We spray crops by air under contract. We own the aircraft, carry them to the field in vans, and repair them in our own workshop. We need a bare agricultural spraying hexacopter frame with its tank, landing gear, internal wiring and flight electronics. We fit our own power units, pump and battery.

The crew must be able to set it up and pack it away by hand, without tools. The power units stay mounted and plugged in. It stands on rough field edges, gets wet with crop chemicals and is hosed down. Our mechanic must be able to replace any damaged part with ordinary workshop tools.

| Item | Target or limit |
|---|---|
| Frames a year | 400 |
| Payload | 10 L, 10 kg |
| Battery to carry | 44.4 V, 200 x 160 x 80 mm, 4.2 kg, 400 A at most |
| Power units | six, 0.5 kg and up to 120 N each; 23 inch propellers; 14 A in hover, 70 A at full thrust |
| Power unit mount | clamps a 30 mm round tube, rotor axis 20 mm beyond its end |
| Take-off mass for load calculations | 26 kg |
| Frame, tank and flight electronics | at most 8.5 kg |
| Packed for the van, without power units | within 900 x 900 x 750 mm |
| Packed and carried | nothing swings loose at 25 degrees of tilt |
| Clearance under tank and outlet | at least 150 mm |
| Landing, full | 3 g |
| Standing, full | stable on a 20 degree slope |
| Filler opening | at least 65 mm |
| Liquid outlet | G1/4, for 8 mm hose, 4 L/min |

---

**Rotors against the van door**

I start with the propellers. Six rotors on a hexagon stand as far from each other as from the centre. A 23 inch propeller is 584 mm across, so a radius of 635 mm leaves 51 mm between neighbouring tips. The mount puts the rotor axis 20 mm beyond the tube, so the tubes end at 615 mm and the open frame measures 1,230 mm. It has to shrink to 900.

Pull-off arms would mean opening a power connection on every trip, so the arms fold. Folded downward, the hinge would lie across the thrust, and the latch would carry the whole lift moment. With an upright pin the thrust has no moment about the hinge. The arms therefore fold sideways by 120 degrees, each lying along the hexagon's side toward the next joint.

That settles the pin's radius. Neighbouring pins are as far apart as their radius, and the folded rotor axis reaches 253 mm of that distance. At 318 mm the power unit would land on the next joint. At 450 mm the folded frame would be about 955 mm wide. I choose 382 mm, which leaves 129 mm from the rotor axis to the next pin and folds to 819 x 742 mm.

**The arm and its joint**

Full thrust is 120 N. At the outer face of the root block, 109 mm from the centre, it bends the arm with 120 N x 526 mm = 63 N m. The mount fixes the tube at 30 mm outside. With a 27 mm bore its section modulus is 912 mm³, so the stress is 69 MPa. 6061-T6 yields near 275.

Carbon tube would save about 0.6 kg with carbon plates, by estimate. But it sets up a galvanic couple with aluminium sockets in wet fertiliser, and a knock can damage it without showing. I accept the mass and use anodised aluminium.

Each inner tube is bonded into a turned root block between two 1.5 mm laser-cut plates, 40 mm apart. Each plate takes 120 x 546 / 41.5 = 1,580 N. Four M4 screws at 2.5 N m hold about 2,500 N by friction, and tenons stand behind them. A cast hub would need tooling and machining for the same six sockets.

At the fold, a tongue on the outer tube lies between the jaws of a fork on the inner one. The 4 mm pin stands 12 mm off the tube's axis, toward the folding side. That leaves a 19 x 9 mm way beside it for two power leads and a signal pair. Nine disc springs press the tongue on a phenolic washer with 630 N. At a friction of 0.25 the washer gives 0.5 N m at a radius of 3.1 mm, and the springs' inner edge under the pin's head at least 0.3, so I count on 0.8 N m. A 0.5 kg unit at 253 mm needs 0.5 N m at 25 degrees, and the arm itself adds about 0.1.

An over-centre latch would hold one side only, so I lock the joint with a fluted union nut. Its 39 x 3 trapezoidal thread has three coarse turns that tolerate dirt, and its cone draws the tongue's collar against the jaws. Tightened by hand to 3 N m it clamps with about 3 / (0.2 x 0.039) = 385 N. Over the joint's radius of 18 mm that is 7 N m, against 11 in hover and 30 at full thrust. Beyond that, so already in hover, the faces can part slightly on the underside, and the sleeve pulls there, with 30 / 0.036 = 830 N at full thrust. That is little for the thread, but play and wear here are the joint's weak spot. To stay shut in hover it needs 11 / 0.018 = 610 N, or 4.8 N m on the sleeve, so a better grip for the hand or a wider joint has to be worked out. A nut worked like this in every flight can turn back and free the arm in the air, so each sleeve needs a catch that holds it tight and opens by hand. Its hold under vibration and dirt has to be tested. The sleeve's 36 flutes are too coarse for it: turning back by one slackens the thread by 3 / 36 = 0.08 mm, while 385 N stretches the sleeve by less than 0.01 mm. I still have to work out a catch that holds at any angle or in much finer steps, and how it is sprung and kept clear of the fold.

**Ten litres, a battery and the ground**

The tank hangs under the body, near the rotors' centre, so emptying it hardly shifts the balance. Two side tanks would need levelling, and one above the body would raise the mass and drip on the electronics. The battery lies in a recess in the tank's top, 196 mm between its pads and 226 long. It goes in from the rear and plugs into the belly. The recess saves 31 mm of height.

At 400 a year I mould the tank rotationally in HDPE with a 2.8 mm wall: one hollow piece without a weld, from a simpler tool than blow moulding needs. Eight brass inserts sit in blind pockets, so only the filler and the outlet pierce the wall. The mouth is 78 mm. The PP cap carries a duckbill vent of 4.5 mm bore, which passes about 5 L/min at 35 Pa.

Four screws hold the tank under two bent hangers of 18 x 1 mm tube. At 3 g each screw pulls 113 N on average, and the front pair about 140, as the load's centre lies a little forward. With 53 mm to the hanger's end that makes at most 7.4 N m, or 63 MPa at the drilled section.

Legs fixed to the centre plates would stand too close together for the tank. Four extruded braces tie the side arms to the front and rear ones, 234 mm out, and carry the leg heads. The legs are 20 x 1 mm tube and splay to skids 533 mm apart. A quarter of a 3 g landing is 191 N. If one leg took it alone as a cantilever, the 145 mm from its top to the end of the sole would give 28 N m and about 130 MPa at the rivet holes. Skids and two cross bars take part of that. Each pressed EPDM foot is pushed wet round the leg's lower bend.

**Leads, shells and bought parts**

The battery's 180 A inlet feeds a heavy-copper board between the plates, with one XT90 socket for each arm. Hover takes 6 x 14 = 84 A. Six units at full thrust would ask 420 A, more than the battery gives. The flight controller reads no current, so before delivery I set its ceiling for every motor output to 90% throttle. A propeller's current falls faster than its throttle, so each unit draws at most 0.9 x 70 = 63 A, and all six 378 A. That costs up to a fifth of the top thrust: six units at 0.81 x 120 = 97 N still lift 583 N, against a take-off weight of 255 N. The speed controllers' throttle range must match the flight controller's. The current at the ceiling has to be measured on a power unit with a full battery, and the ceiling lowered if six would pass 400 A. The arm plugs, rated at 45 A, stand even 63 A only for seconds, and so does the inlet its 378 A. Nothing limits that time yet: I have to work it out, and have the throttle lowered within it or fit larger connectors. Slack coiled inside each inner tube feeds the fold. A phenolic deck carries the controller, and a mast lifts the compass away from the leads.

Canopy and lower shell are 2 mm ASA, vacuum-formed, which suits large thin covers at this number. They part at the arms' height, with rubber collars round the tubes and foam tape in the seam. Connectors, springs, shoulder screws, inserts, modules and the outlet elbow are bought.

**Putting it together, taking it apart**

Each arm is bonded, riveted and wired on the bench, set into the bottom plate by its tenons, screwed down and plugged in. The top plate, deck and shells follow, then braces, gear, tank and cross bars. To drop the tank, the front cross bar comes off first, because the filler spout overhangs it.

With the tank off, a bent leg comes down together with its skid and the other leg on that side, because the splices hold them in line. That takes a hexagon key, a small spanner and four drilled-out rivets. A damaged arm is slower: both shells and the deck off, the arm's strap and its four lower root screws out, then the top plate up, with its own 24 root screws. The closed plates give the arms their stiff root, so I accept that and supply whole arms as spares.

**Check against the brief**

- Payload: 10 L is met by estimate, at about 12 L to the brim; to be confirmed by filling.
- Battery: met for size and voltage, and on paper for current, with 378 A against 400 at the throttle ceiling; to be measured. Two bars on the tank take its straps, which are not included.
- Power units: met for propeller gap, mount and 120 N of bending. Missed for a lock that stays tight in flight, as the sleeve's catch is still to be worked out. Open for the joint's faces, which can part in hover. The joint's stiffness, the hold of that catch and the warming of leads and plugs are to be tested.
- Mass: the budget is 6.7 kg for frame and tank. With flight electronics and aluminium tubes I estimate 7.3 kg. Met on paper, to be weighed.
- Packed size: met, 819 x 742 x 654 mm.
- Carried at 25 degrees: 0.8 N m against about 0.6; friction to be tested.
- Setting up without tools: open. Each arm has one hand nut, but a grip that lets the hand tighten it enough, and its catch, which must open by hand too, are still to be worked out.
- Clearance: met, 168 mm under the outlet elbow. The soles lean with the legs and stand on their inner edges, and the skid couplers hang within 2 mm of the floor, so they will touch on rough ground. Before release the soles must become level and deeper, and the couplers' lugs point upward.
- Landing: on four feet the legs hold on paper, with 130 MPa against 275. On one foot the same sum gives 520 MPa, which would bend the leg. How far skids and cross bars relieve it, and what the twist does to braces and arm straps, must be worked out and the weak pieces strengthened; then both need a drop test.
- Slope: met. The flat soles end 240 mm from the centre, and the full load draws the balance about 10 mm forward. Even with all the mass at arm height, 566 mm up, it tips only at 22 degrees.
- Filler: met, 78 mm.
- Outlet: G1/4 is met, and the push-in elbow takes the 8 mm hose. The vent passes 5 L/min against 4, but the duckbill's opening pressure and the pressure lost in strainer and elbow are to be tested.
- Washing and chemicals: the foam seam is meant to keep out splashes; that and a direct jet are to be tested. Whether ASA, rubber, foam and anodising withstand the chemicals isn't shown: I must ask the buyer which are sprayed, and replace any material they attack.
- Repair: met with hand tools, a drill, rivet pliers and, for the power board and connectors, a soldering iron, but slow for an arm.

The model below has lock sleeves without a catch. I release no frame for flight until the catch and the other changes named above are in place and have passed their tests, and the current at the throttle ceiling has been measured.

design.py (build123d, millimetres) builds the pieces and their assembly, and ends with product, the parts list, where each made piece names the folder of its shop programs. Its other words: bodies: what moves as one, the first standing still; joins: how the copies of a body hold; joints: a tree, each at 0 in the pose drawn; stops: copies that meet at the end of a range; cables: drawn only; order: each copy with the way it comes from, and how far; show: about six seconds of the product at work; carries: the load of its use; yearly: how many are made in a year; spec: the ratings, loads, sizes and flows of such a product; tools: tool points with their payload. Part 1 of 3:

FILE: design.py
"""Six-arm crop-spraying frame with a 10 litre tank, with its flight electronics but without power units, pump and battery."""
import math
from functools import cache

from build123d import *


# ---- Layout. The nose points to -y; arm 1 points to +x, and the others follow counter-clockwise.
ARM_Z, ARM_PITCH = 566, 60
ARMS = range(6)
TUBE_D, TUBE_BORE = 30, 27
ROOT_R, FOLD_R, TIP_R, ROTOR_R = 71, 382, 615, 635
M3, M3_CLEAR, M4, M4_CLEAR = 3, 3.4, 4, 4.5
WASHER_D, WASHER_BORE, WASHER_T = 9, 4.3, 0.8  # ISO 7089, M4

# ---- Body shells, about the centre of the arms
SHELL_WALL, SHELL_DRAFT = 2, 3
SEAM, SEAL_T = 1, 1.5  # foam tape fills the seam
SIDE_FACE, FRONT_FACE, REAR_FACE = 120, 169, 195
FACE_R = [SIDE_FACE, REAR_FACE, REAR_FACE, SIDE_FACE, FRONT_FACE, FRONT_FACE]
NOSE, TAIL, WAIST_Y = (46, -212), (48, 212), 44  # x, y of their corners; the hollow at a side arm runs to WAIST_Y
SHOULDER_R, BROW_R, CREASE_R, BELLY_R, BELLY_DEPTH = 18, 42, 22, 8, 32
CHIN = ((-160, -BELLY_DEPTH), (-220, -13))  # y, z of the lower shell's rise toward the nose
DOME_BASE = -46
DOME = [(-230, 96, 48), (-190, 112, 87), (-150, 128, 116), (-100, 157, 136), (-50, 177, 139), (0, 190, 133), (60, 202, 124), (120, 208, 117), (175, 204, 110), (230, 192, 102)]  # y, half width, height
ROOF = [(-240, 85), (-180, 87), (-130, 88), (-80, 86), (-20, 76), (50, 64), (130, 56), (240, 47)]  # y, z: it falls from the crown in a hollow sweep to the tail
ARM_HOLE_D = 36
NOTCH_W, NOTCH_IN, NOTCH_TOP = 18, 15, -15
LUG_W, LUG_REACH, LUG_TOP, LUG_SCREW_IN = 14, 15, 12, 9
DIMPLE_D, DIMPLE_DRAFT = 12, 25
COLLAR_D, COLLAR_T = 50, 4.5
COLLAR_NECK_D, COLLAR_BACK_D, COLLAR_BACK_T = ARM_HOLE_D + 0.6, 42, 2
COLLAR_FLARE = (0.6, 2)  # the outer flange's back, at the neck and at the rim, clears the shells' hollow curve

# ---- Centre frame
PLATE_T, PLATE_GAP = 1.5, 40
BLOCK_R, BLOCK_L, BLOCK_D, BLOCK_FLANGE, BLOCK_SCREW_Y = 89, 40, 52, 8, 13
TENON_W, TENON_H, TENON_PLAY = 12, 1.4, 0.2
GROMMET_L, GROMMET_FLANGE = 6, 1.5
MAIN_LEAD, ARM_LEAD, SIGNAL_LEAD = 8.5, 4.5, 2  # 6 AWG, 12 AWG, and a twisted pair
GROMMET_HOLES = [(4, -1, ARM_LEAD), (-4, -1, ARM_LEAD), (0, 7, SIGNAL_LEAD)]  # y, z, diameter
PLATE_R, PLATE_ARM_W, PLATE_WAIST, PLATE_END = 110, 25, 66, (20, 168)
COLUMNS = [(102, 59), (0, 160), (-102, 59), (-102, -59), (0, -160), (102, -59)]
HATCH_D = 112
DECK_T, DECK_POST, DECK_POSTS = 2, 20, [(62, 36), (-62, 36), (-62, -36), (62, -36)]
BOARD_T, BOARD_POST, BOARD_FLAT, BOARD_HOLE_R, BOARD_HOLE_D = 2, 12, 46, 45, 3.2
SOCKET_PIN_R, XT90_PITCH, XT90_PIN, XT90_HOLE, XT90_BODY = 27, 11, 3.6, 3.8, (20, 21, 10.4)
XT90_BACK, XT90_NOSE, XT90_GRIP = 3, 9, 11  # the socket behind its pins; the plug in and before the socket
XT90_TAB, XT90_TAB_HOLE = (9, 9.5), 1.8  # the socket's two fixing tabs, from its pins
INLET_Y, PUMP_Y = 102, -102
INLET_BODY, INLET_SCREWS, INLET_PITCH = (36, 16), 46, 18  # QS10
INLET_PORT_PLAY, INLET_SEAL, INLET_SEAL_T, INLET_SEAL_GRIP = 1.5, (54, 34), 2, 0.3
PUMP_THREAD, PUMP_HOLE, PUMP_FLANGE, PUMP_TAIL, PUMP_CUPS, PUMP_WINDOW = 16, 16.2, (20, 4), 15, 4, 22  # M12 panel socket
MAST_Y, MAST_H, MAST_SCREW = -106, 37, 8

# ---- Fold joint, along the arm from the pin's station
PIN_Y, FOLD_ANGLE = 12, 120
PIN_D, PIN_L, PIN_THREAD_L, PIN_HEAD, PIN_PLAY, PIN_SEAT_Z = 4, 14, 4, (6, 3), 0.05, -8.5  # a shoulder screw
SOCKET_D, SOCKET_BORE, KNUCKLE_D = 34, 30.2, 36.5  # the bore leaves 0.1 all round for epoxy
FORK_START, FORK_SEAT, TONGUE_SEAT, TONGUE_END = -52, -17, 21, 51
THREAD_D, THREAD_PITCH, THREAD_FROM, THREAD_TO = 39, 3, -20, -11  # three turns of a stub trapezoidal thread that bears dirt
THREAD_DEPTH, THREAD_FLOOR, THREAD_ANGLE, THREAD_PLAY = 1.2, 1.2, 30, 0.3
SLOT_H, TONGUE_H = 14, 12.9
LEAD_IN, JAW_LEAD_IN, JAW_TAPER = 0.5, 3.5, 15
DISC_D, DISC_BORE, DISC_T, DISC_CONE, DISC_TRAVEL, DISCS_NESTED, DISC_PACKS = 8, 4.2, 0.4, 0.2, 0.15, 3, 3
SHIM_T, WELL_D = 1, DISC_D + 0.2
FACE_SLANT, FACE_OFF, TONGUE_NOSE, SLOT_FLOOR = 6, 10, -5.5, -10.1  # the three slanted faces, measured from the pin
CONE_X = 24  # the sleeve's seat on the tongue
WAY_W, WAY_H, WAY_R, WAY_EDGE_R, FORK_WAY, TONGUE_WAY = 19, 9, 4.2, 1, -13, -15.5  # the wires' way past the pin, with rounded mouths
RIVET_X, RIVET_D, RIVET_HOLE, RIVET_HEAD, RIVET_SEAT, RIVET_SINK, RIVET_FLUSH = 43, 3.2, 3.3, 6.7, 6.75, 1.05, 16.5
SLEEVE_D, SLEEVE_FROM, SLEEVE_TO, SLEEVE_TRAVEL, FLUTES, FLUTE_DEPTH = 44, -19, 33, 33, 36, 0.5
SLEEVE_TAPER, BEAD_D, BEAD_L, WAIST_D = 21, 39.5, 4.5, 37.5
SLEEVE_PLAY, SLEEVE_THREAD_L, SLEEVE_ROOM_D, SLEEVE_FUNNEL, SLEEVE_LAND = 0.2, 9, 40, -6, -1.5
RING_CORD, RING_GROOVE_D, RING_GROOVE_W = 1.5, 36.5, 2
STOP_FLANGE_D, STOP_FLANGE_T = 39, 4
STOP_NECK_D = (32.6, 33)  # at its end and at the flange, as moulded: on the tube it stands 0.8 larger, and the sleeve's lip slides over it
GRIP_D = 29.2  # of the soft rings, which are stretched onto the tube
CLIP_W, CLIP_WALL, CLIP_DROP, CLIP_BORE, HOSE_D, CLIP_ARMS = 5, 1.6, 27, 30.1, 8, range(4)
TIP_SCREW_R, INSERT_L, INSERT_WALL, INSERT_LOBE_R, INSERT_CORNER_R = 600, 14, 1.8, 3.5, 2.5
MOTOR_SOCKET_D, MOTOR_SOCKET_L, MOTOR_SOCKET_GRIP = 15, 36, 0.1
MOTOR_FLANGE_D, MOTOR_FLANGE_T, BARB_D, BARB_L, BARB_PLAY = 18, 2, 16, 5, 0.2  # the socket's flange lies before the insert's lobes, and its barb behind them
MOTOR_SOCKET_R = TIP_SCREW_R + INSERT_L / 2 + MOTOR_FLANGE_T

# ---- Saddles and braces
STRAP_R, STRAP_W, STRAP_T, STRAP_EAR, STRAP_GAP, STRAP_SCREW = 234, 7, 2.5, 5, 0.5, 21
SADDLE_FROM, SADDLE_TO, SADDLE_HALF, SADDLE_DEPTH, TAP_DEPTH = 220, 240, 25, 20, 9
BRACE_APEX, BRACE_DROP, BRACE_W, BRACE_GROOVE, BRACE_BORE = 240, 10.5, 14, (5, 1.5), 8.4
JAW_ROOT, BRACE_START, BRACE_BOLT, JAW_END, JAW_W, JAW_R, BRACE_PLAY = 24.5, 28, 34, 41, 20, 3.5, 0.2
HEAD_AT, HEAD_BOLT, HEAD_L, HEAD_UNDER, HEAD_OVER = 65, 8, 26, 11.5, 5.5

# ---- Landing gear
LEG_D, LEG_WALL, LEG_BEND_R, LEG_TOP, KNEE_Z = 20, 1, 50, 538, 450
SKID_X, SKID_Z, SKID_CORNER, SKID_JOINT = 266.5, 17, 311, 128
POST_D, LEG_BORE, POST_BOTTOM, LEG_BOLT_Z = 23, 20.2, 487, 514
BRACKET_H, BRACKET_WEB, BRACKET_RIVET_DROP = 23, 12, 12
BRACKET_BORE = 20.4  # slides down a drawn tube that stands up to a degree askew
HANGER_D, HANGER_WALL, HANGER_Z, HANGER_HALF, HANGER_LEAN, HANGER_TOP, HANGER_BOLT = 18, 1, 402, 104, 12, 482, 68
HANGER_BEND_R = 40
HANGER_SOCKET_D, HANGER_BORE = 21, 18.3
BUSH_D, BUSH_HOLE = 6, 6.1  # keeps the screw from crushing the hanger
FOOT_STRAIGHT, FOOT_HALF, FOOT_FLAT, FOOT_IN, FOOT_OUT, FOOT_EDGE_R = 50, 18, 14, 12, 14, 1.5  # flat inside and under the sole, with bulging sides
FOOT_BORE, FOOT_CUFF, FOOT_HOLLOW, FOOT_HOLLOW_R = 19.6, 8, (20, 30), 5  # two cuffs grip the leg; between them the sleeve is hollow beside it
COUPLER_D, COUPLER_L, COUPLER_LUG, COUPLER_SCREW, COUPLER_SLIT = 24, 24, (16, 15), 12.2, 1.5
SPLICE_D, SPLICE_BORE, SPLICE_L, SPLICE_COLLAR = 17.7, 15, 64, (19.8, 2)  # lies dry in leg and skid, captive by its collar, and carries a landing across their joint
BAR_D, BAR_WALL, BAR_Z, BAR_SOCKET_D, BAR_SEAT, BAR_SOCKET_END, BAR_BOLT = 15, 1, 236, 18, 14, 29, 22
BAR_BORE, LEG_STRAP_SCREW, BAR_FLANGE, BAR_EAR_R = 15.2, 15.5, 9, 4.5

# ---- Tank, about the middle of its ledges' top faces
TANK_Y, TANK_WALL, TANK_R = -7, 2.8, 10
NUT_FLANGE = 1
TANK_Z = HANGER_Z - HANGER_D / 2 - NUT_FLANGE
RIDGE_Z, WAIST_Z, TANK_TAPER = 22, -12, 6  # the walls lean in above and below the waist
# The right half, measured to the centres of the edge radii
TANK_SIDE, TANK_END, BILGE_Z, TANK_FLOOR = 128, 138, -76, (60, 99, -139)
BAY, BAY_FLOOR, FRONT_BAY_LOW, REAR_BAY_LOW = ((116, 141), (78, 169)), (55, 103, -136), (-75, -72), (-74, -58)  # x, y of the bays at both ends; z of their lower corners
LEDGE, LEDGE_Y, LEDGE_R = [(122, 131, -6), (122, 131, -21), (162, 107, -6), (162, 107, -15)], -2, 6
KEEL_TOP, KEEL, KEEL_Y = ((68, -72), (54, -90)), [(107, 35, -125), (58, 34, -146)], 3  # its top, y and z, lies in the side wall
TANK_CHIN = [(55, -BAY[1][1], -50), (52, -BAY[1][1], -94), (42, -106, -141), (42, -106, -50)]
TANK_SUMP = [(46, -92, -138), (46, 92, -138), (16, -84, -157), (16, -52, -157)]
# Half width, front, rear, floor and corner radius: the battery's recess, and the step in its rim, which runs out to the rear
RECESS, RIM_STEP, RECESS_RIM_R, STEP_RIM_R = (101, -118, 108, -9, 14), (110, -134, 200, 14, 24), 4.5, 5
PAD_Y, PAD_L, PAD_R = 68, 36, 12  # two on each side rise through the step
RECESS_PAD, STEP_PAD = (3, 6, 6), (30, 0, 4)  # their reach from the wall, their flare and their root radius
BAND_Z, BAND_W, BAND_END, BAND_PROUD = -17, 11, -24, 0.6  # round the spout's nose, from the neck's base
NECK_AT, NECK_LEAN, NECK_H = (0, -239, 38), 10, 19
NECK_THREAD, NECK_D, NECK_PITCH, NECK_RIDGE_W, NECK_RIDGE_Z, MOUTH_D = 100, 96, 5, 1.8, 3, 78
SHOULDER_D, SPOUT_R, SPOUT_TAPER, SPOUT_L, SPOUT_EDGE = 110.5, 56, 4, 80, 14
SPOUT_TOP, SPOUT_FLOOR, SPOUT_ROOT_R = ((-290, 28), (-170, 27)), ((-300, -13), (-150, -87)), 8  # y, z
OUTLET_Y, OUTLET_END = -68, -189
OUTLET_THREAD, OUTLET_D, OUTLET_PITCH, OUTLET_RIDGE_W, OUTLET_RIDGE_Z, OUTLET_BORE = 30, 27, 4, 1.2, 5, 14
LID_PLAY, LID_BACKLASH, LID_LIFT = 0.6, 0.4, 0.2  # of the threads in cap and outlet nut, which their gaskets lift onto one flank
CAP_D, CAP_H, CAP_WALL, CAP_SCALLOPS, SCALLOP_DEPTH, SCALLOP_R = 120, 22, 2.2, 12, 2.6, 20
VENT_D, VENT_BORE = 7, 4.5  # 5 litres of air a minute pass at 35 Pa
GASKET_T, GASKET_SQUEEZE, FOAM_T, FOAM_SQUEEZE = 2, 0.3, 3, 1  # the cap's wide gasket is of foam, which a hand can squeeze
CAP_GASKET, OUTLET_GASKET = (NECK_THREAD + 1.5, MOUTH_D, FOAM_T), (OUTLET_THREAD, OUTLET_BORE, GASKET_T)  # the cap's sticks in its ring
NUT_D, NUT_H, NUT_DEPTH, PORT_D, PORT_PITCH = 36, 30, 20, 13.16, 1.337  # the port is G1/4
NUT_FLUTES, NUT_FLUTE_D, NUT_FLUTE_DEPTH, NUT_FLUTE_TOP = 12, 8, 0.8, 12  # for wet fingers
RAIL_X, RAIL_SCREW, RAIL_L, RAIL_W, RAIL_T = 123, 27, 66, 11, 3
RAIL_SPACER = 3  # with the insert's collar it leaves a slot of 4 for a strap and its seams
ANCHOR_D, ANCHOR_L = 6.4, 9  # inserts, over their knurls, set hot into blind pockets of the tank
POCKET_D, POCKET_L, ANCHOR_BORE, ANCHOR_BORE_L = 5, 10.5, 5.6, 8.5  # each pocket is moulded small, then drilled to the insert's pilot

LOW = (Align.CENTER, Align.CENTER, Align.MIN)
HIGH = (Align.CENTER, Align.CENTER, Align.MAX)
FLIP, ALONG_X = Rot(180, 0, 0), Rot(0, 90, 0)


def sin(a):
    return math.sin(math.radians(a))


def cos(a):
    return math.cos(math.radians(a))


def tan(a):
    return math.tan(math.radians(a))


def polar(r, angle, across=0):
    return (r * cos(angle) - across * sin(angle), r * sin(angle) + across * cos(angle))


def both_sides(half):
    """The right half's points, followed by their mirror images."""
    return half + [(-p[0], *p[1:]) for p in half[::-1]]


def outline(corners, inset=0):
    """A sketch through corners (x, y) or (x, y, radius), counter-clockwise."""
    with BuildSketch() as sketch:
        Polygon(*[c[:2] for c in corners], align=None)
        for x, y, *radius in corners:
            if any(radius):
                fillet(sketch.vertices().sort_by_distance((x, y, 0))[0], radius[0])
        if inset:
            offset(amount=-inset, kind=Kind.INTERSECTION)
    return sketch.sketch


def turned(profile, axis=Axis.X):
    """A body of revolution from (place along the axis, diameter)."""
    with BuildPart() as body:
        with BuildSketch(Plane.XZ):
            Polygon(*[(s, d / 2) if axis == Axis.X else (d / 2, s) for s, d in profile], align=None)
        revolve(axis=axis)
    return body.part


def facing(point, way):
    """A place whose z points along way."""
    return Location(Plane(origin=point, z_dir=way))


def slope(a, b):
    """The plane through two points (y, z), level across; it looks up."""
    return Plane((0, *a), z_dir=(0, a[1] - b[1], b[0] - a[0]))


def thread_turns(place, pitch, tip_d, tip_w, way, depth, turns):
    """Turns of a right-hand trapezoid about the place's z; from its tip it widens outward (way 1) or inward."""
    tip, deep = tip_d / 2, depth + 0.4
    wide = tip_w / 2 + deep * tan(THREAD_ANGLE / 2)
    with BuildPart() as turn:
        with BuildLine() as path:
            Helix(pitch, pitch, tip)
        with BuildSketch(Plane.XZ):
            Polygon((tip, -tip_w / 2), (tip + way * deep, -wide), (tip + way * deep, wide), (tip, tip_w / 2), align=None)
        sweep(path=path.line, is_frenet=True)
    return [place * Pos(0, 0, n * pitch) * turn.part for n in range(turns)]


def bores(places, d, depth):
    """Cylinders that start at each place and go in against its z."""
    return [place * Solid.make_cylinder(d / 2, depth, Plane.XY.offset(-depth)) for place in places]


def bore_with_lead_in(place, d, depth):
    return place * turned([(0, 0), (0, d + 2 * LEAD_IN), (-LEAD_IN, d), (-depth, d), (-depth, 0)], Axis.Z)


# ======== Body shells
def on_face(face_r, x, way):
    return (x, way * (face_r - x * cos(ARM_PITCH)) / sin(ARM_PITCH))


FRONT_TIP, REAR_LOBE = on_face(FRONT_FACE, 138, -1), [(140, 86), (135, 124)]
FRONT_LOBE = [FRONT_TIP, ((FRONT_TIP[0] + 2 * SIDE_FACE) / 3, (FRONT_TIP[1] - 2 * WAIST_Y) / 3)]


def shell_plan(tip_r):
    """Nose, front lobe, waist, rear lobe and tail; the corners of nose and front lobe are rounded by tip_r."""
    return both_sides([(*NOSE, tip_r), (*on_face(FRONT_FACE, 64, -1), 45), (*FRONT_TIP, tip_r), (SIDE_FACE, -WAIST_Y, 120), (SIDE_FACE, WAIST_Y, 90), (*REAR_LOBE[0], 35), (*REAR_LOBE[1], 50),
                       (*on_face(REAR_FACE, 123, 1), 45), (*on_face(REAR_FACE, 77, 1), 100), (*TAIL, 40)])


SHELL_PLAN = shell_plan(SHOULDER_R)
# On the rim in the middle of each lobe, with x pointing outward
LOBES = [Location((s * (a[0] + b[0]) / 2, (a[1] + b[1]) / 2, 0), 90 - s * (90 + math.degrees(math.atan2(b[0] - a[0], b[1] - a[1])))) for a, b in (FRONT_LOBE, REAR_LOBE) for s in (1, -1)]
PLATE_UNDER = -PLATE_GAP / 2 - PLATE_T


def dome(inset):
    with BuildPart() as body:
        for k, (y, half, high) in enumerate(DOME):
            before, after = DOME[max(k - 1, 0)], DOME[min(k + 1, len(DOME) - 1)]
            across, down = (inset * math.hypot(1, (after[i] - before[i]) / (after[0] - before[0])) for i in (1, 2))
            with BuildSketch(Plane.XZ.offset(-y)):
                with BuildLine():
                    arch = EllipticalCenterArc((0, DOME_BASE), half - across, high - down, start_angle=0, arc_size=180)
                    Line(arch @ 1, arch @ 0)
                make_face()
        loft()
    return body.part


def rim_edges(body, way, faces_at_edge):
    """Of the faces that look up (way 1) or down: the edges round them (1), or between them (2)."""
    edges = [e for face in body.faces() if way * face.normal_at().Z > 0.2 for e in face.edges()]
    return [e for e in edges if sum(e.is_same(other) for other in edges) == faces_at_edge]


def sharp_edges(body):
    """The edges at which two faces meet with a kink."""
    normals = {}
    for face in body.faces():
        for edge in face.edges():
            normals.setdefault(edge, []).append(face.normal_at(edge @ 0.5))
    return ShapeList(edge for edge, pair in normals.items() if pair[0].get_angle(pair[-1]) > 2)


def is_brow(edge):
    """It runs over a front arm, between the nose and the front lobe."""
    x, y, z = edge @ 0.5
    return abs(x) > NOSE[0] and y < FRONT_TIP[1] and z > 0 and abs((edge % 0.5).Z) < 0.95


@cache
def canopy_form(inset):
    """The canopy as a solid, smaller by inset all round, carried on below the rim. The dome runs down softly over the front arms;
    the shoulder rises out of each front lobe and goes on in one sweep round the tail."""
    skirt = 40 + inset
    with BuildPart() as body:
        extrude(Pos(0, 0, -skirt) * outline(shell_plan(0), inset - skirt * tan(SHELL_DRAFT)), amount=skirt + 100, taper=SHELL_DRAFT)
        add(dome(inset), mode=Mode.INTERSECT)
        with BuildSketch(Plane.YZ):
            with BuildLine():
                roof = Spline(*[(y, z - inset) for y, z in ROOF])
                Polyline(roof @ 1, (ROOF[-1][0], 150), (ROOF[0][0], 150), roof @ 0)
            make_face()
        extrude(amount=250, both=True, mode=Mode.SUBTRACT)
        fillet(rim_edges(body.part, 1, 2), CREASE_R - inset)
        fillet(sharp_edges(body.part).filter_by(is_brow), BROW_R - inset)
        fillet(sharp_edges(body.part).filter_by(lambda edge: edge.center().Z > 1 - skirt), SHOULDER_R - inset)
    return body.part


@cache
def belly_form(inset, skirt=5):
    """The lower shell as a solid, smaller by inset all round, carried on above the rim by skirt."""
    floor = inset - BELLY_DEPTH
    with BuildPart() as body:
        extrude(Pos(0, 0, skirt) * outline(SHELL_PLAN, inset - skirt * tan(SHELL_DRAFT)), amount=skirt - floor, dir=(0, 0, -1), taper=SHELL_DRAFT)
        split(bisect_by=slope(*CHIN[::-1]).offset(inset), keep=Keep.TOP)
        fillet(rim_edges(body.part, -1, 2), CREASE_R - inset)
        fillet(rim_edges(body.part, -1, 1), BELLY_R - inset)
        add([lobe * screw_pocket(inset) for lobe in LOBES], mode=Mode.SUBTRACT)  # for the canopy's screws
        fillet(body.edges(Select.NEW), SHELL_WALL + 1.5 - inset)
        add([Pos(x, y) * dimple(inset) for x, y in COLUMNS], mode=Mode.SUBTRACT)  # they bear on the bottom plate
        fillet(body.edges(Select.NEW), SHELL_WALL + 1 - inset)
    return body.part


def screw_pocket(grow):
    with BuildPart() as pocket:
        with BuildSketch(Plane.XY.offset(NOTCH_TOP + grow)):
            RectangleRounded(2 * (NOTCH_IN + grow), NOTCH_W + 2 * grow, 6 + grow)
        extrude(amount=-20 - grow, taper=-2 * SHELL_DRAFT)
        fillet(pocket.faces().sort_by(Axis.Z)[-1].edges(), 1 + grow)
    return pocket.part


def dimple(grow):
    with BuildPart() as cone:
        with BuildSketch(Plane.XY.offset(PLATE_UNDER - SHELL_WALL + grow)):
            Circle(DIMPLE_D / 2 + grow * tan(45 - DIMPLE_DRAFT / 2))
        extrude(amount=-10 - grow, taper=-DIMPLE_DRAFT)
        fillet(cone.faces().sort_by(Axis.Z)[-1].edges(), 1 + grow)
    return cone.part


ARM_HOLES = [facing((*polar(r + 10, k * ARM_PITCH), 0), (*polar(1, k * ARM_PITCH), 0)) for k, r in enumerate(FACE_R)]


def make_canopy():
    with BuildPart() as canopy:
        add(canopy_form(0))
        add(canopy_form(SHELL_WALL), mode=Mode.SUBTRACT)
        split(bisect_by=Plane.XY.offset(SEAM / 2), keep=Keep.TOP)
        add(bores(ARM_HOLES, ARM_HOLE_D, 20), mode=Mode.SUBTRACT)
    return canopy.part


LUG_SCREWS = [(lobe * Pos(-LUG_SCREW_IN, 0)).position for lobe in LOBES]
INLET_PORT, PUMP_PORT = (Pos(0, y, -BELLY_DEPTH) * FLIP for y in (INLET_Y, PUMP_Y))
BELLY_HOLES = [Pos(x, y, z) * FLIP for points, z in ((COLUMNS, PLATE_UNDER - SHELL_WALL), (LUG_SCREWS, NOTCH_TOP)) for x, y, *_ in points]


def round_the_inlet(gap):
    with BuildSketch() as window:
        RectangleRounded(INLET_BODY[0] + 2 * gap, INLET_BODY[1] + 2 * gap, 2 + gap)
    return window.sketch


def make_lower_shell():
    with BuildPart() as shell:
        add(belly_form(0))
        add(belly_form(SHELL_WALL, 8), mode=Mode.SUBTRACT)
        split(bisect_by=Plane.XY.offset(-SEAM / 2), keep=Keep.BOTTOM)
        add(bores(ARM_HOLES, ARM_HOLE_D, 20), mode=Mode.SUBTRACT)
        add(bores(BELLY_HOLES, M3_CLEAR, 2 * SHELL_WALL), mode=Mode.SUBTRACT)
        add(bores([PUMP_PORT], PUMP_HOLE, 2 * SHELL_WALL), mode=Mode.SUBTRACT)
        extrude(INLET_PORT * round_the_inlet(INLET_PORT_PLAY), amount=-2 * SHELL_WALL, mode=Mode.SUBTRACT)
    return shell.part


def make_inlet_seal():
    # Bonded on the shell's floor; its lip hugs the battery's inlet
    with BuildPart() as seal:
        with BuildSketch():
            RectangleRounded(*INLET_SEAL, 6)
            add(round_the_inlet(-INLET_SEAL_GRIP), mode=Mode.SUBTRACT)
        extrude(amount=INLET_SEAL_T)
    return seal.part


LUG_HOLE, LUG_H = Pos(-LUG_SCREW_IN, 0, NOTCH_TOP + SHELL_WALL) * FLIP, LUG_TOP - NOTCH_TOP - SHELL_WALL


def make_canopy_lug():
    # Glued into the canopy; its lower end finds the lower shell and takes the screw
    foot = LUG_HOLE.position.Z
    with BuildPart() as lug:
        with BuildSketch(Plane.XZ):
            Polygon((-LUG_REACH, foot), (-SHELL_WALL - 1.5, foot), (-SHELL_WALL, 0), (-SHELL_WALL - LUG_TOP * tan(SHELL_DRAFT), LUG_TOP), (-LUG_REACH, LUG_TOP), align=None)
        extrude(amount=LUG_W / 2, both=True)
        add(bores([LUG_HOLE], M3 + 1, LUG_H), mode=Mode.SUBTRACT)
    return lug.part


def rim_seal(k):
    """The length of tape between an arm's collar and the next one."""
    with BuildPart() as tape:
        with BuildSketch():
            add(outline(SHELL_PLAN))
            add(outline(SHELL_PLAN, SHELL_WALL), mode=Mode.SUBTRACT)
            Polygon((0, 0), polar(TIP_R, k * ARM_PITCH), polar(TIP_R, (k + 1) * ARM_PITCH), align=None, mode=Mode.INTERSECT)
        extrude(amount=SEAL_T / 2, both=True)
        add(bores(ARM_HOLES, COLLAR_NECK_D, 20), mode=Mode.SUBTRACT)
    return tape.part


def make_arm_collar():
    back = -SHELL_WALL - COLLAR_BACK_D / 2 * tan(SHELL_DRAFT)
    grip, neck = GRIP_D, COLLAR_NECK_D
    with BuildPart() as collar:
        add(turned([(back - COLLAR_BACK_T, grip), (COLLAR_T, grip), (COLLAR_T, TUBE_D + 8), (COLLAR_FLARE[1] + 1.5, COLLAR_D), (COLLAR_FLARE[1], COLLAR_D), (COLLAR_FLARE[0], neck),
                    (back, neck), (back, COLLAR_BACK_D), (back - COLLAR_BACK_T, COLLAR_BACK_D)]))
        fillet(collar.edges().filter_by(GeomType.CIRCLE).filter_by(lambda e: e.arc_center.X > COLLAR_FLARE[1] + 1 and e.radius > TUBE_D / 2), 1.2)
    return collar.part


# ======== Centre frame
FLANGE_X = (BLOCK_L - BLOCK_FLANGE) / 2
BLOCK_HOLES = [(sx * FLANGE_X, sy * BLOCK_SCREW_Y) for sx in (1, -1) for sy in (1, -1)]
BLOCK_SCREWS = [polar(BLOCK_R + x, k * ARM_PITCH, y) for k in ARMS for x, y in BLOCK_HOLES]
BOARD_HOLES = [polar(BOARD_HOLE_R, a) for a in (30, 150, 210, 330)]
PANEL_SCREWS = [(s * INLET_SCREWS / 2, INLET_Y) for s in (1, -1)]
MAST_SCREWS = [(s * MAST_SCREW, MAST_Y) for s in (1, -1)]
BOARD_TOP = -PLATE_GAP / 2 + BOARD_POST + BOARD_T
DECK_TOP = PLATE_GAP / 2 + PLATE_T + DECK_POST + DECK_T
DECK_SLOT_X, DECK_SLOT_Y = 48, 31
ARM_PINS = [polar(SOCKET_PIN_R, k * ARM_PITCH, s * XT90_PITCH / 2) for k in ARMS for s in (1, -1)]
ARM_TABS = [polar(SOCKET_PIN_R + XT90_TAB[0], k * ARM_PITCH, s * XT90_TAB[1]) for k in ARMS for s in (1, -1)]
# Wire holes in the board: x of the plus pole, y, diameter
BATTERY_PADS, PUMP_PADS, MODULE_PADS = (-8, 7, 5.5), (3, -35, 2), (3, -22.5, 1.2)


def centre_plate(hatch_d, holes):
    quarter = [(PLATE_R, PLATE_WAIST), polar(PLATE_R, ARM_PITCH, -PLATE_ARM_W), polar(PLATE_R, ARM_PITCH, PLATE_ARM_W), PLATE_END]
    with BuildSketch() as plate:
        add(outline(both_sides([(x, -y, 5) for x, y in quarter[::-1]] + [(x, y, 5) for x, y in quarter])))
        Circle(hatch_d / 2, mode=Mode.SUBTRACT)
        with Locations(*[polar(94, a) for a in (30, 150, 210, 330)], (0, 136), (0, -136)):  # windows save weight
            Circle(14, mode=Mode.SUBTRACT)
        for x, length in ((-FLANGE_X, BLOCK_FLANGE), (FLANGE_X + BLOCK_FLANGE / 2, 2 * BLOCK_FLANGE)):  # a slot and an open notch for each block's tenons
            with PolarLocations(BLOCK_R + x, len(ARMS)):
                Rectangle(length + TENON_PLAY, TENON_W + TENON_PLAY, mode=Mode.SUBTRACT)
        with Locations(*BLOCK_SCREWS):
            Circle(M4_CLEAR / 2, mode=Mode.SUBTRACT)
        with Locations(*COLUMNS, *holes):
            Circle(M3_CLEAR / 2, mode=Mode.SUBTRACT)
    return plate.sketch


def make_top_plate():
    with BuildPart() as plate:
        extrude(centre_plate(HATCH_D, DECK_POSTS + MAST_SCREWS), amount=PLATE_T)
    return plate.part


def make_bottom_plate():
    with BuildPart() as plate:
        with BuildSketch():
            add(centre_plate(64, BOARD_HOLES + PANEL_SCREWS))
            add(Pos(0, INLET_Y) * round_the_inlet(0.3), mode=Mode.SUBTRACT)
            with Locations((0, PUMP_Y)):
                Circle(PUMP_WINDOW / 2, mode=Mode.SUBTRACT)
        extrude(amount=PLATE_T)
    return plate.part


def make_deck():
    with BuildPart() as deck:
        with BuildSketch():
            add(outline(both_sides([(30, -78, 6), (69, -41, 6), (69, 41, 6), (30, 78, 6)])))
            with Locations((DECK_SLOT_X, 0), (-DECK_SLOT_X, 0)):
                SlotOverall(52, 12, rotation=90, mode=Mode.SUBTRACT)
            with Locations((0, -DECK_SLOT_Y)):
                SlotOverall(44, 10, mode=Mode.SUBTRACT)
            with Locations(*DECK_POSTS):
                Circle(M3_CLEAR / 2, mode=Mode.SUBTRACT)
        extrude(amount=DECK_T)
    return deck.part


BLOCK_END, BLOCK_WAIST = BLOCK_L / 2, BLOCK_L / 2 - BLOCK_FLANGE
BLOCK_OUTSIDE = [(BLOCK_END, BLOCK_D - 2 * LEAD_IN), (BLOCK_END - LEAD_IN, BLOCK_D), (BLOCK_WAIST, BLOCK_D), (BLOCK_WAIST, SOCKET_D), (-BLOCK_WAIST, SOCKET_D), (-BLOCK_WAIST, BLOCK_D), (-BLOCK_END, BLOCK_D)]
BLOCK_INSIDE = [(BLOCK_END, SOCKET_BORE + 2 * LEAD_IN), (BLOCK_END - LEAD_IN, SOCKET_BORE), (ROOT_R - BLOCK_R, SOCKET_BORE)]


def make_root_block():
    """The arm is bonded against its shoulder and clocked by two rivets. At 120 N on the rotor, each plate takes 1580 N from it:
    the friction of four M4 screws holds 2500 N."""
    with BuildPart() as block:
        add(turned(BLOCK_OUTSIDE + [(-BLOCK_END, TUBE_BORE), (ROOT_R - BLOCK_R, TUBE_BORE)] + BLOCK_INSIDE[::-1]))
        with BuildSketch(Plane.YZ):
            Rectangle(2 * BLOCK_D, PLATE_GAP)
            Rectangle(TENON_W, PLATE_GAP + 2 * TENON_H)
        extrude(amount=BLOCK_L, both=True, mode=Mode.INTERSECT)
        add(bores([side * Pos(x, y, PLATE_GAP / 2) for side in (Pos(), FLIP) for x, y in BLOCK_HOLES], M4, TAP_DEPTH), mode=Mode.SUBTRACT)
        add([place * rivet_seat() for place in root_rivets(0, RIVET_FLUSH)], mode=Mode.SUBTRACT)
    return block.part


def make_power_board():
    with BuildPart() as board:
        with BuildSketch():
            add(outline([(*polar(BOARD_FLAT / cos(30), 30 + k * ARM_PITCH), 6) for k in ARMS]))
            with Locations(*BOARD_HOLES):
                Circle(BOARD_HOLE_D / 2, mode=Mode.SUBTRACT)
            with Locations(*ARM_PINS):
                Circle(XT90_HOLE / 2, mode=Mode.SUBTRACT)
            with Locations(*ARM_TABS):
                Circle(XT90_TAB_HOLE / 2, mode=Mode.SUBTRACT)
            for x, y, d in (BATTERY_PADS, PUMP_PADS, MODULE_PADS):
                with Locations((x, y), (-x, y)):
                    Circle(d / 2, mode=Mode.SUBTRACT)
        extrude(amount=BOARD_T)
    return board.part


# ======== Arms. The fold joint's pieces lie along x, with their origin at the pin's station.
def slanted(off):
    """A plane of the joint's slant, off from the pin toward the tip."""
    return Plane((0, PIN_Y, 0), x_dir=(-sin(FACE_SLANT), cos(FACE_SLANT), 0), z_dir=(cos(FACE_SLANT), sin(FACE_SLANT), 0)).offset(off)


def round_the_arm(x, r):
    return [facing((x, *polar(r, a)), (0, *polar(1, a))) for a in range(0, 360, 90)]


def root_rivets(x, r):
    return round_the_arm(x, r)[::2]


def wire_way(off, centre):
    with BuildSketch(slanted(off)) as mouth:
        with Locations((centre, 0)):
            RectangleRounded(WAY_W, WAY_H, WAY_R)
    return mouth.sketch


def slanted_face(part, off):
    return part.faces().filter_by(slanted(off)).sort_by(lambda face: abs(slanted(off).to_local_coords(face.center()).Z))[0]


def across_the_joint(corners):
    """A prism along the slanted faces, from corners (distance from the pin, height) and their mirror images below."""
    with BuildPart() as prism:
        with BuildSketch(Plane((0, PIN_Y, 0), x_dir=polar(1, FACE_SLANT), z_dir=polar(1, FACE_SLANT - 90))):
            Polygon(*corners, *[(off, -z) for off, z in corners[::-1]], align=None)
        extrude(amount=KNUCKLE_D, both=True)
    return prism.part


def rivet_seat():
    """A drill's point under a shallow bore."""
    return turned([(1, 0), (1, RIVET_SEAT), (0, RIVET_SEAT), ((RIVET_HOLE - RIVET_SEAT) / 2 / tan(59), RIVET_HOLE), (-4, RIVET_HOLE), (-4, 0)], Axis.Z)


def tube(d, bore, length):
    with BuildPart() as stock:
        with BuildSketch(Plane.YZ):
            Circle(d / 2)
            Circle(bore / 2, mode=Mode.SUBTRACT)
        extrude(amount=length)
    return stock.part


INNER_L, OUTER_L = FOLD_R + FORK_SEAT - ROOT_R, TIP_R - FOLD_R - TONGUE_SEAT
INNER_HOLES = round_the_arm(FOLD_R - RIVET_X - ROOT_R, TUBE_D / 2) + root_rivets(BLOCK_R - ROOT_R, TUBE_D / 2)
OUTER_HOLES = round_the_arm(RIVET_X - TONGUE_SEAT, TUBE_D / 2)
TIP_HOLE = Pos(TIP_SCREW_R - FOLD_R - TONGUE_SEAT, 0, TUBE_D / 2)


def make_inner_tube():
    with BuildPart() as arm:
        add(tube(TUBE_D, TUBE_BORE, INNER_L))
        add(bores(INNER_HOLES, RIVET_HOLE, 3), mode=Mode.SUBTRACT)
    return arm.part


def make_outer_tube():
    with BuildPart() as arm:
        add(tube(TUBE_D, TUBE_BORE, OUTER_L))
        add(bores(OUTER_HOLES, RIVET_HOLE, 3) + bores([TIP_HOLE], M4_CLEAR, 3), mode=Mode.SUBTRACT)
    return arm.part


FORK_END = SLEEVE_FROM + SLEEVE_TRAVEL - 0.5  # the drawn-back sleeve is clear of the jaws
PIN_TOP = Pos(0, PIN_Y, KNUCKLE_D / 2)
FORK_GROOVE = THREAD_FROM - 1.5 * THREAD_PITCH
SLEEVE_GROOVE = FORK_GROOVE + THREAD_PITCH / 2 + 0.06  # tightened, it lies on one flank
FORK_OUTSIDE = [(FORK_START, SOCKET_D - 0.8), (FORK_START + 0.4, SOCKET_D), (THREAD_FROM, SOCKET_D), (THREAD_FROM, KNUCKLE_D + 1), (THREAD_FROM + 0.75, THREAD_D),
                (THREAD_TO - 1.25, THREAD_D), (THREAD_TO, KNUCKLE_D), (FORK_END - JAW_LEAD_IN, KNUCKLE_D), (FORK_END, KNUCKLE_D - 2 * JAW_LEAD_IN * tan(JAW_TAPER))]
FORK_INSIDE = [(FORK_START, SOCKET_BORE + 1), (FORK_START + 0.5, SOCKET_BORE), (FORK_SEAT, SOCKET_BORE)]
FORK_WAY_L, TONGUE_WAY_L = 11, 28


def make_fork():
    with BuildPart() as fork:
        add(turned(FORK_OUTSIDE + [(FORK_END, 0), (FORK_SEAT, 0)] + FORK_INSIDE[::-1]))
        for turn in thread_turns(Pos(FORK_GROOVE, 0) * ALONG_X, THREAD_PITCH, THREAD_D - 2 * THREAD_DEPTH, THREAD_FLOOR, 1, THREAD_DEPTH, 5):
            add(turn, mode=Mode.SUBTRACT)
        split(bisect_by=slanted(FACE_OFF), keep=Keep.BOTTOM)
        with BuildSketch(Pos(0, PIN_Y)):  # the jaws' corners are rounded about the pin
            Polygon((0, 0), polar(2 * FACE_OFF, FACE_SLANT), polar(2 * FACE_OFF, 45), align=None)
            Circle(FACE_OFF, mode=Mode.SUBTRACT)
        extrude(amount=KNUCKLE_D, both=True, mode=Mode.SUBTRACT)
        add(across_the_joint([(SLOT_FLOOR, SLOT_H / 2), (FACE_OFF - LEAD_IN, SLOT_H / 2), (FACE_OFF + LEAD_IN, SLOT_H / 2 + 2 * LEAD_IN)]), mode=Mode.SUBTRACT)
        extrude(wire_way(SLOT_FLOOR, FORK_WAY), amount=-FORK_WAY_L, mode=Mode.SUBTRACT)
        fillet(slanted_face(fork.part, SLOT_FLOOR).inner_wires()[0].edges(), WAY_EDGE_R)
        for d, depth in ((PIN_HEAD[0] + PIN_PLAY, KNUCKLE_D / 2), (PIN_D + PIN_PLAY, KNUCKLE_D / 2 - PIN_SEAT_Z), (M3, KNUCKLE_D)):
            add(bores([PIN_TOP], d, depth), mode=Mode.SUBTRACT)
        add([place * rivet_seat() for place in round_the_arm(-RIVET_X, RIVET_FLUSH)], mode=Mode.SUBTRACT)
    return fork.part


TONGUE_START = -7
CONE_L = (KNUCKLE_D - SOCKET_D) / 2
TONGUE_OUTSIDE = [(TONGUE_END, SOCKET_D - 0.8), (TONGUE_END - 0.4, SOCKET_D), (CONE_X + CONE_L, SOCKET_D), (CONE_X, KNUCKLE_D), (TONGUE_START, KNUCKLE_D)]
TONGUE_INSIDE = [(TONGUE_END, SOCKET_BORE + 1), (TONGUE_END - 0.5, SOCKET_BORE), (TONGUE_SEAT, SOCKET_BORE)]
PACK_H = DISCS_NESTED * DISC_T + DISC_CONE
WELL_FLOOR, SHIM_SEAT = PIN_SEAT_Z + PIN_L - DISC_PACKS * (PACK_H - DISC_TRAVEL), SHIM_T - SLOT_H / 2


def make_tongue():
    with BuildPart() as tongue:
        add(turned(TONGUE_OUTSIDE + [(TONGUE_START, 0), (TONGUE_SEAT, 0)] + TONGUE_INSIDE[::-1]))
        blade = [(TONGUE_NOSE, TONGUE_H / 2 - LEAD_IN), (TONGUE_NOSE + LEAD_IN, TONGUE_H / 2), (FACE_OFF, TONGUE_H / 2)]
        add(across_the_joint([*blade, (FACE_OFF, KNUCKLE_D), (2 * TONGUE_END, KNUCKLE_D)]), mode=Mode.INTERSECT)
        extrude(wire_way(TONGUE_NOSE, TONGUE_WAY), amount=TONGUE_WAY_L, mode=Mode.SUBTRACT)
        fillet(slanted_face(tongue.part, TONGUE_NOSE).inner_wires()[0].edges(), WAY_EDGE_R)
        add(bores([PIN_TOP], PIN_D + PIN_PLAY, KNUCKLE_D), mode=Mode.SUBTRACT)
        add(bores([Pos(0, PIN_Y, WELL_FLOOR) * FLIP, Pos(0, PIN_Y, SHIM_SEAT)], WELL_D, TONGUE_H / 2), mode=Mode.SUBTRACT)  # springs and washer lie captive in these
        add([place * rivet_seat() for place in round_the_arm(RIVET_X, RIVET_FLUSH)], mode=Mode.SUBTRACT)
    return tongue.part


RING_X = SLEEVE_TO - BEAD_L / 2
SLEEVE_GUIDE, SLEEVE_LIP = KNUCKLE_D + SLEEVE_PLAY, SOCKET_D + SLEEVE_PLAY
SLEEVE_CONE = [(CONE_X - SLEEVE_PLAY / 2, SLEEVE_GUIDE), (CONE_X + CONE_L - SLEEVE_PLAY / 2, SLEEVE_LIP)]
SLEEVE_NOSE = [(SLEEVE_TO - BEAD_L - 1.5, WAIST_D), (SLEEVE_TO - BEAD_L, WAIST_D), (SLEEVE_TO - BEAD_L, BEAD_D), (SLEEVE_TO - 0.6, BEAD_D), (SLEEVE_TO, BEAD_D - 1.2)]


def fluted():
    with BuildSketch() as section:
        Circle(SLEEVE_D / 2)
        with PolarLocations(SLEEVE_D / 2 - FLUTE_DEPTH + 1.5, FLUTES):
            Circle(1.5, mode=Mode.SUBTRACT)
    return section.sketch


SLEEVE_BORE, SLEEVE_THREAD_END = THREAD_D - 2 * THREAD_DEPTH + THREAD_PLAY, SLEEVE_FROM + SLEEVE_THREAD_L
SLEEVE_OUTSIDE = [(SLEEVE_FROM, SLEEVE_D - 3), (SLEEVE_FROM + 2, SLEEVE_D + 1), (SLEEVE_TAPER, SLEEVE_D + 1.3), *SLEEVE_NOSE]
SLEEVE_INSIDE = [(SLEEVE_FROM, SLEEVE_BORE + 1), (SLEEVE_FROM + 0.5, SLEEVE_BORE), (SLEEVE_THREAD_END, SLEEVE_BORE), (SLEEVE_THREAD_END, SLEEVE_ROOM_D), (SLEEVE_FUNNEL, SLEEVE_ROOM_D),
                 (SLEEVE_LAND, SLEEVE_GUIDE), *SLEEVE_CONE, (SLEEVE_TO, SLEEVE_LIP)]


def make_lock_sleeve():
    """A union nut: its thread takes the fork, and its cone draws the tongue against the jaws."""
    with BuildPart() as sleeve:
        extrude(Plane.YZ.offset(SLEEVE_FROM) * fluted(), amount=SLEEVE_TO - SLEEVE_FROM)
        add(turned(SLEEVE_OUTSIDE + SLEEVE_INSIDE[::-1]), mode=Mode.INTERSECT)
        with Locations((RING_X, 0)):
            Cylinder(RING_GROOVE_D / 2, RING_GROOVE_W, rotation=(0, 90, 0), mode=Mode.SUBTRACT)
        for turn in thread_turns(Pos(SLEEVE_GROOVE, 0) * ALONG_X, THREAD_PITCH, THREAD_D + THREAD_PLAY, THREAD_FLOOR, -1, THREAD_DEPTH, 5):
            add(turn, mode=Mode.SUBTRACT)
    return sleeve.part


STOP_FACE = SLEEVE_TO + SLEEVE_TRAVEL
STOP_END = STOP_FACE + STOP_FLANGE_T

def make_sleeve_stop():
    with BuildPart() as stop:
        add(turned([(TONGUE_END, GRIP_D), (TONGUE_END, STOP_NECK_D[0]), (STOP_FACE, STOP_NECK_D[1]), (STOP_FACE, STOP_FLANGE_D), (STOP_END, STOP_FLANGE_D - 0.3), (STOP_END, GRIP_D)]))
        fillet(stop.edges().filter_by(GeomType.CIRCLE).group_by(SortBy.RADIUS)[-2], 2)
    return stop.part


def make_hose_clip():
    """Holds an 8 mm hose under the arm; its nylon jaws let go at about 15 N."""
    with BuildPart() as clip:
        with BuildSketch(Plane.YZ) as section:
            Circle(TUBE_D / 2 + CLIP_WALL)
            Rectangle(3, CLIP_DROP, align=(Align.CENTER, Align.MAX))
            with Locations((0, -CLIP_DROP)):
                Circle(HOSE_D / 2 + CLIP_WALL)
                Circle(HOSE_D / 2, mode=Mode.SUBTRACT)
                Polygon((0, 3), (-6, -9), (6, -9), align=None, mode=Mode.SUBTRACT)
            Circle(CLIP_BORE / 2, mode=Mode.SUBTRACT)
            fillet(section.vertices().filter_by(lambda v: 1 < abs(v.X) < 2), 1)
        extrude(amount=CLIP_W, taper=0.6)
    return clip.part


INSERT_D = TUBE_BORE - 0.2
INSERT_LOBE_AT, INSERT_HOLE = MOTOR_SOCKET_D / 2 - MOTOR_SOCKET_GRIP + INSERT_LOBE_R, Pos(0, 0, INSERT_D / 2)
INSERT_OUTSIDE = [(-INSERT_L / 2, INSERT_D - 2 * LEAD_IN), (LEAD_IN - INSERT_L / 2, INSERT_D), (INSERT_L / 2, INSERT_D)]


def insert_hollow():
    with BuildSketch() as hollow:
        Circle(INSERT_D / 2 - INSERT_WALL)
        with PolarLocations(INSERT_LOBE_AT, 4):
            Circle(INSERT_LOBE_R, mode=Mode.SUBTRACT)
        fillet(hollow.vertices(), INSERT_CORNER_R)
    return hollow.sketch


def make_tip_insert():
    """Bonded in, it backs the tube under the motor mount, takes the screw that keys the mount, and grips the motor's socket between its lobes."""
    with BuildPart() as insert:
        add(turned([*INSERT_OUTSIDE, (INSERT_L / 2, 0), (-INSERT_L / 2, 0)]))
        extrude(Plane.YZ * insert_hollow(), amount=INSERT_L, both=True, mode=Mode.SUBTRACT)
        add(bores([INSERT_HOLE], M4, 8), mode=Mode.SUBTRACT)
    return insert.part


# ======== Saddles and braces
def strap(d, screw):
    with BuildPart() as band:
        with BuildSketch(Plane.YZ) as section:
            Circle(d / 2 + STRAP_T)
            Rectangle(2 * screw + 8, 2 * (STRAP_GAP + STRAP_EAR))
            split(bisect_by=Plane.XZ.offset(-STRAP_GAP), keep=Keep.BOTTOM)
            fillet(section.vertices().filter_by(lambda v: v.Y > STRAP_EAR and abs(v.X) < screw), 2.2)
            Circle(d / 2, mode=Mode.SUBTRACT)
        extrude(amount=STRAP_W / 2, both=True)
        add(bores(strap_screws(screw), M3_CLEAR, STRAP_EAR), mode=Mode.SUBTRACT)
    return band.part


def strap_screws(screw):
    return [Pos(0, s * screw, STRAP_GAP + STRAP_EAR) for s in (1, -1)]


def make_arm_strap():
    return strap(TUBE_D, STRAP_SCREW)


def make_leg_strap():
    return strap(LEG_D, LEG_STRAP_SCREW)


def brace_line(side):
    """In a saddle's own place: x runs along the brace that leaves on that side."""
    return Location((BRACE_APEX - STRAP_R, 0, -BRACE_DROP), side * 2 * ARM_PITCH)


def saddle_bolt(side):
    return brace_line(side) * facing((BRACE_BOLT, -side * JAW_W / 2, 0), (0, -side, 0))


def saddle(sides):
    inner, outer = SADDLE_FROM - STRAP_R, SADDLE_TO - STRAP_R

    def flank(side):
        if side not in sides:
            return [(outer, side * SADDLE_HALF, 3), (inner, side * SADDLE_HALF, 3)]
        tips = [(brace_line(side) * Pos(JAW_END, s * side * JAW_W / 2)).position for s in (-1, 1)]
        return [(outer, tips[0].Y - side * (outer - tips[0].X) * tan(ARM_PITCH), 4), *[(p.X, p.Y, 1) for p in tips], (inner, tips[1].Y - side * (inner - tips[1].X) * tan(ARM_PITCH), 7)]

    with BuildPart() as block:
        extrude(Pos(0, 0, -SADDLE_DEPTH) * outline(flank(1) + flank(-1)[::-1]), amount=SADDLE_DEPTH - STRAP_GAP)
        Cylinder(TUBE_D / 2, 60, rotation=(0, 90, 0), mode=Mode.SUBTRACT)
        for side in sides:
            with BuildSketch(Plane(brace_line(side)).offset(-BRACE_W / 2)):
                with Locations((JAW_ROOT, 0)):
                    RectangleRounded(30, BRACE_W + BRACE_PLAY, JAW_R, align=(Align.MIN, Align.CENTER))
            extrude(amount=SADDLE_DEPTH, mode=Mode.SUBTRACT)
            add(bores([saddle_bolt(side)], M3_CLEAR, JAW_W), mode=Mode.SUBTRACT)
        add(bores([Pos(0, s * STRAP_SCREW, -STRAP_GAP) for s in (1, -1)], M3, TAP_DEPTH), mode=Mode.SUBTRACT)
    return block.part


def make_side_saddle():
    return saddle((1, -1))


def make_left_saddle():
    return saddle((1,))


def make_right_saddle():
    return saddle((-1,))


BRACE_HOLES = [facing((x, BRACE_W / 2, 0), (0, 1, 0)) for x in (BRACE_BOLT, HEAD_AT - HEAD_BOLT, HEAD_AT + HEAD_BOLT, BRACE_APEX - BRACE_BOLT)]


def brace_section():
    with BuildSketch() as section:
        Rectangle(BRACE_W, BRACE_W)
        with PolarLocations(BRACE_W / 2, 4):
            Rectangle(2 * BRACE_GROOVE[1], BRACE_GROOVE[0], mode=Mode.SUBTRACT)
        Rectangle(BRACE_BORE, BRACE_BORE, mode=Mode.SUBTRACT)
        fillet(section.vertices(), 0.6)
    return section.sketch


def make_brace():
    with BuildPart() as brace:
        extrude(Plane.YZ.offset(BRACE_START) * brace_section(), amount=BRACE_APEX - 2 * BRACE_START)
        add(bores(BRACE_HOLES, M3_CLEAR, BRACE_W), mode=Mode.SUBTRACT)
    return brace.part


# ======== Landing gear
BRACE_Z = ARM_Z - BRACE_DROP
LEG_X, LEG_Y = BRACE_APEX * cos(ARM_PITCH) + HEAD_AT * cos(ARM_PITCH), (BRACE_APEX - HEAD_AT) * sin(ARM_PITCH)
CORNERS = [(1, -1), (-1, 1), (1, 1), (-1, -1)]  # the first two take right-hand legs
HEAD_BOLTS = [facing((s * HEAD_BOLT, JAW_W / 2, 0), (0, 1, 0)) for s in (1, -1)]
HEAD_LEG_BOLT = facing((0, POST_D / 2, LEG_BOLT_Z - BRACE_Z), (0, 1, 0))


def leg_path(sx, sy):
    return [Vector(sx * x, sy * y, z) for x, y, z in ((LEG_X, LEG_Y, LEG_TOP), (LEG_X, LEG_Y, KNEE_Z), (SKID_X, SKID_CORNER, SKID_Z), (SKID_X, SKID_JOINT + SPLICE_COLLAR[1] / 2, SKID_Z))]


def bent_tube(points, d, wall, radius):
    with BuildPart() as bent:
        with BuildLine() as path:
            FilletPolyline(*points, radius=radius)
        with BuildSketch(Plane(points[0], z_dir=points[1] - points[0])):
            Circle(d / 2)
            Circle(d / 2 - wall, mode=Mode.SUBTRACT)
        sweep(path=path.line)
        chamfer([end.outer_wire().edge() for end in bent.faces().filter_by(GeomType.PLANE)], LEAD_IN)
    return bent.part


def leg_points(hand):
    points = leg_path(1, -hand)
    return [p - points[0] for p in points]


def leg_holes(hand):
    """Places of the bolt's hole and of the rivets' holes."""
    way = Vector(*polar(1, -hand * 30), 0)
    return (facing(way * LEG_D / 2 + Vector(0, 0, LEG_BOLT_Z - LEG_TOP), way), [facing((s * LEG_D / 2, 0, POST_BOTTOM - BRACKET_RIVET_DROP - LEG_TOP), (s, 0, 0)) for s in (1, -1)])


def leg(hand):
    bolt, rivets = leg_holes(hand)
    with BuildPart() as strut:
        add(bent_tube(leg_points(hand), LEG_D, LEG_WALL, LEG_BEND_R))
        add(bores([bolt], M3_CLEAR, LEG_D) + bores(rivets, RIVET_HOLE, 3), mode=Mode.SUBTRACT)
    return strut.part


def make_right_leg():
    return leg(1)


def make_left_leg():
    return leg(-1)


def make_leg_head():
    with BuildPart() as head:
        with BuildSketch(Plane.XY.offset(-HEAD_UNDER)):
            RectangleRounded(HEAD_L, JAW_W, 2)
        extrude(amount=HEAD_UNDER + HEAD_OVER)
        with Locations((0, 0, -BRACE_W / 2)):
            Box(2 * HEAD_L, BRACE_W + BRACE_PLAY, BRACE_W, align=LOW, mode=Mode.SUBTRACT)
        bottom, seat = POST_BOTTOM - BRACE_Z, LEG_TOP - BRACE_Z
        add(turned([(-HEAD_UNDER, 0), (-HEAD_UNDER, POST_D), (bottom, POST_D), (bottom, LEG_BORE + 1), (bottom + 0.5, LEG_BORE), (seat, LEG_BORE), (seat, 0)], Axis.Z))
        add(bores(HEAD_BOLTS, M3_CLEAR, JAW_W) + bores([HEAD_LEG_BOLT], M3_CLEAR, POST_D), mode=Mode.SUBTRACT)
    return head.part


def hanger_y(z):
    return HANGER_HALF + (z - HANGER_Z) * tan(HANGER_LEAN)


HANGER_POINTS = [Vector(0, s * hanger_y(z), z - HANGER_Z) for s, z in ((-1, HANGER_TOP), (-1, HANGER_Z), (1, HANGER_Z), (1, HANGER_TOP))]
HANGER_RIVET_Z = POST_BOTTOM - BRACKET_RIVET_DROP
HANGER_RIVETS = [facing((s * HANGER_D / 2, e * hanger_y(HANGER_RIVET_Z), HANGER_RIVET_Z - HANGER_Z), (s, 0, 0)) for e in (1, -1) for s in (1, -1)]
HANGER_BOLTS = [Pos(0, s * HANGER_BOLT, HANGER_D / 2) for s in (1, -1)]


def make_hanger():
    with BuildPart() as hanger:
        add(bent_tube(HANGER_POINTS, HANGER_D, HANGER_WALL, HANGER_BEND_R))
        add(bores(HANGER_RIVETS, RIVET_HOLE, 3) + bores(HANGER_BOLTS, BUSH_HOLE, HANGER_D), mode=Mode.SUBTRACT)
    return hanger.part


# In the bracket: on the hanger's end, with z up the hanger
HANGER_END = Location((LEG_Y - hanger_y(HANGER_TOP), 0, HANGER_TOP - POST_BOTTOM), (0, -HANGER_LEAN, 0))
BRACKET_RIVETS = [facing((x, s * d / 2, -BRACKET_RIVET_DROP), (0, s, 0)) for x, d in ((0, POST_D), (LEG_Y - hanger_y(HANGER_RIVET_Z), HANGER_SOCKET_D)) for s in (1, -1)]


def boss_with_web(d, way):
    with BuildSketch() as section:
        Circle(d / 2)
        with Locations((way * 9, 0)):
            Rectangle(18, BRACKET_WEB)
        fillet(section.vertices().filter_by(lambda v: abs(v.X) < d / 2 and abs(v.Y) > 1), 5.5)
    return section.sketch


def make_hanger_bracket():
    with BuildPart() as bracket:
        extrude(HANGER_END * boss_with_web(HANGER_SOCKET_D, -1), amount=2 * BRACKET_H, both=True)
        Box(100, 50, BRACKET_H, align=HIGH, mode=Mode.INTERSECT)
        extrude(boss_with_web(POST_D, 1), amount=-BRACKET_H)
        add(bore_with_lead_in(Pos(0, 0, -BRACKET_H) * FLIP, BRACKET_BORE, BRACKET_H), mode=Mode.SUBTRACT)
        add(bores([HANGER_END * Rot(180, 0, 0) * Pos(0, 0, BRACKET_H)], HANGER_BORE, BRACKET_H), mode=Mode.SUBTRACT)
        add(bores(BRACKET_RIVETS, RIVET_HOLE, 3), mode=Mode.SUBTRACT)
    return bracket.part


SKID_L = 2 * SKID_JOINT - SPLICE_COLLAR[1]
SPLICE_END = [(SPLICE_L / 2, SPLICE_D - 2 * LEAD_IN), (SPLICE_L / 2 - 2 * LEAD_IN, SPLICE_D), (SPLICE_COLLAR[1] / 2, SPLICE_D), (SPLICE_COLLAR[1] / 2, SPLICE_COLLAR[0])]


def make_skid_tube():
    return tube(LEG_D, LEG_D - 2 * LEG_WALL, SKID_L)


def make_skid_splice():
    return turned(both_sides([(SPLICE_L / 2, SPLICE_BORE), *SPLICE_END]))


COUPLER_SCREWS = [facing((s * COUPLER_L / 4, COUPLER_LUG[0] / 2, -COUPLER_SCREW), (0, 1, 0)) for s in (1, -1)]


def coupler_section():
    with BuildSketch() as section:
        Circle(COUPLER_D / 2)
        Rectangle(*COUPLER_LUG, align=(Align.CENTER, Align.MAX))
        fillet(section.vertices().group_by(Axis.Y)[1], 4.5)
        fillet(section.vertices().group_by(Axis.Y)[0], 1)
        Circle(LEG_D / 2, mode=Mode.SUBTRACT)
    return section.sketch
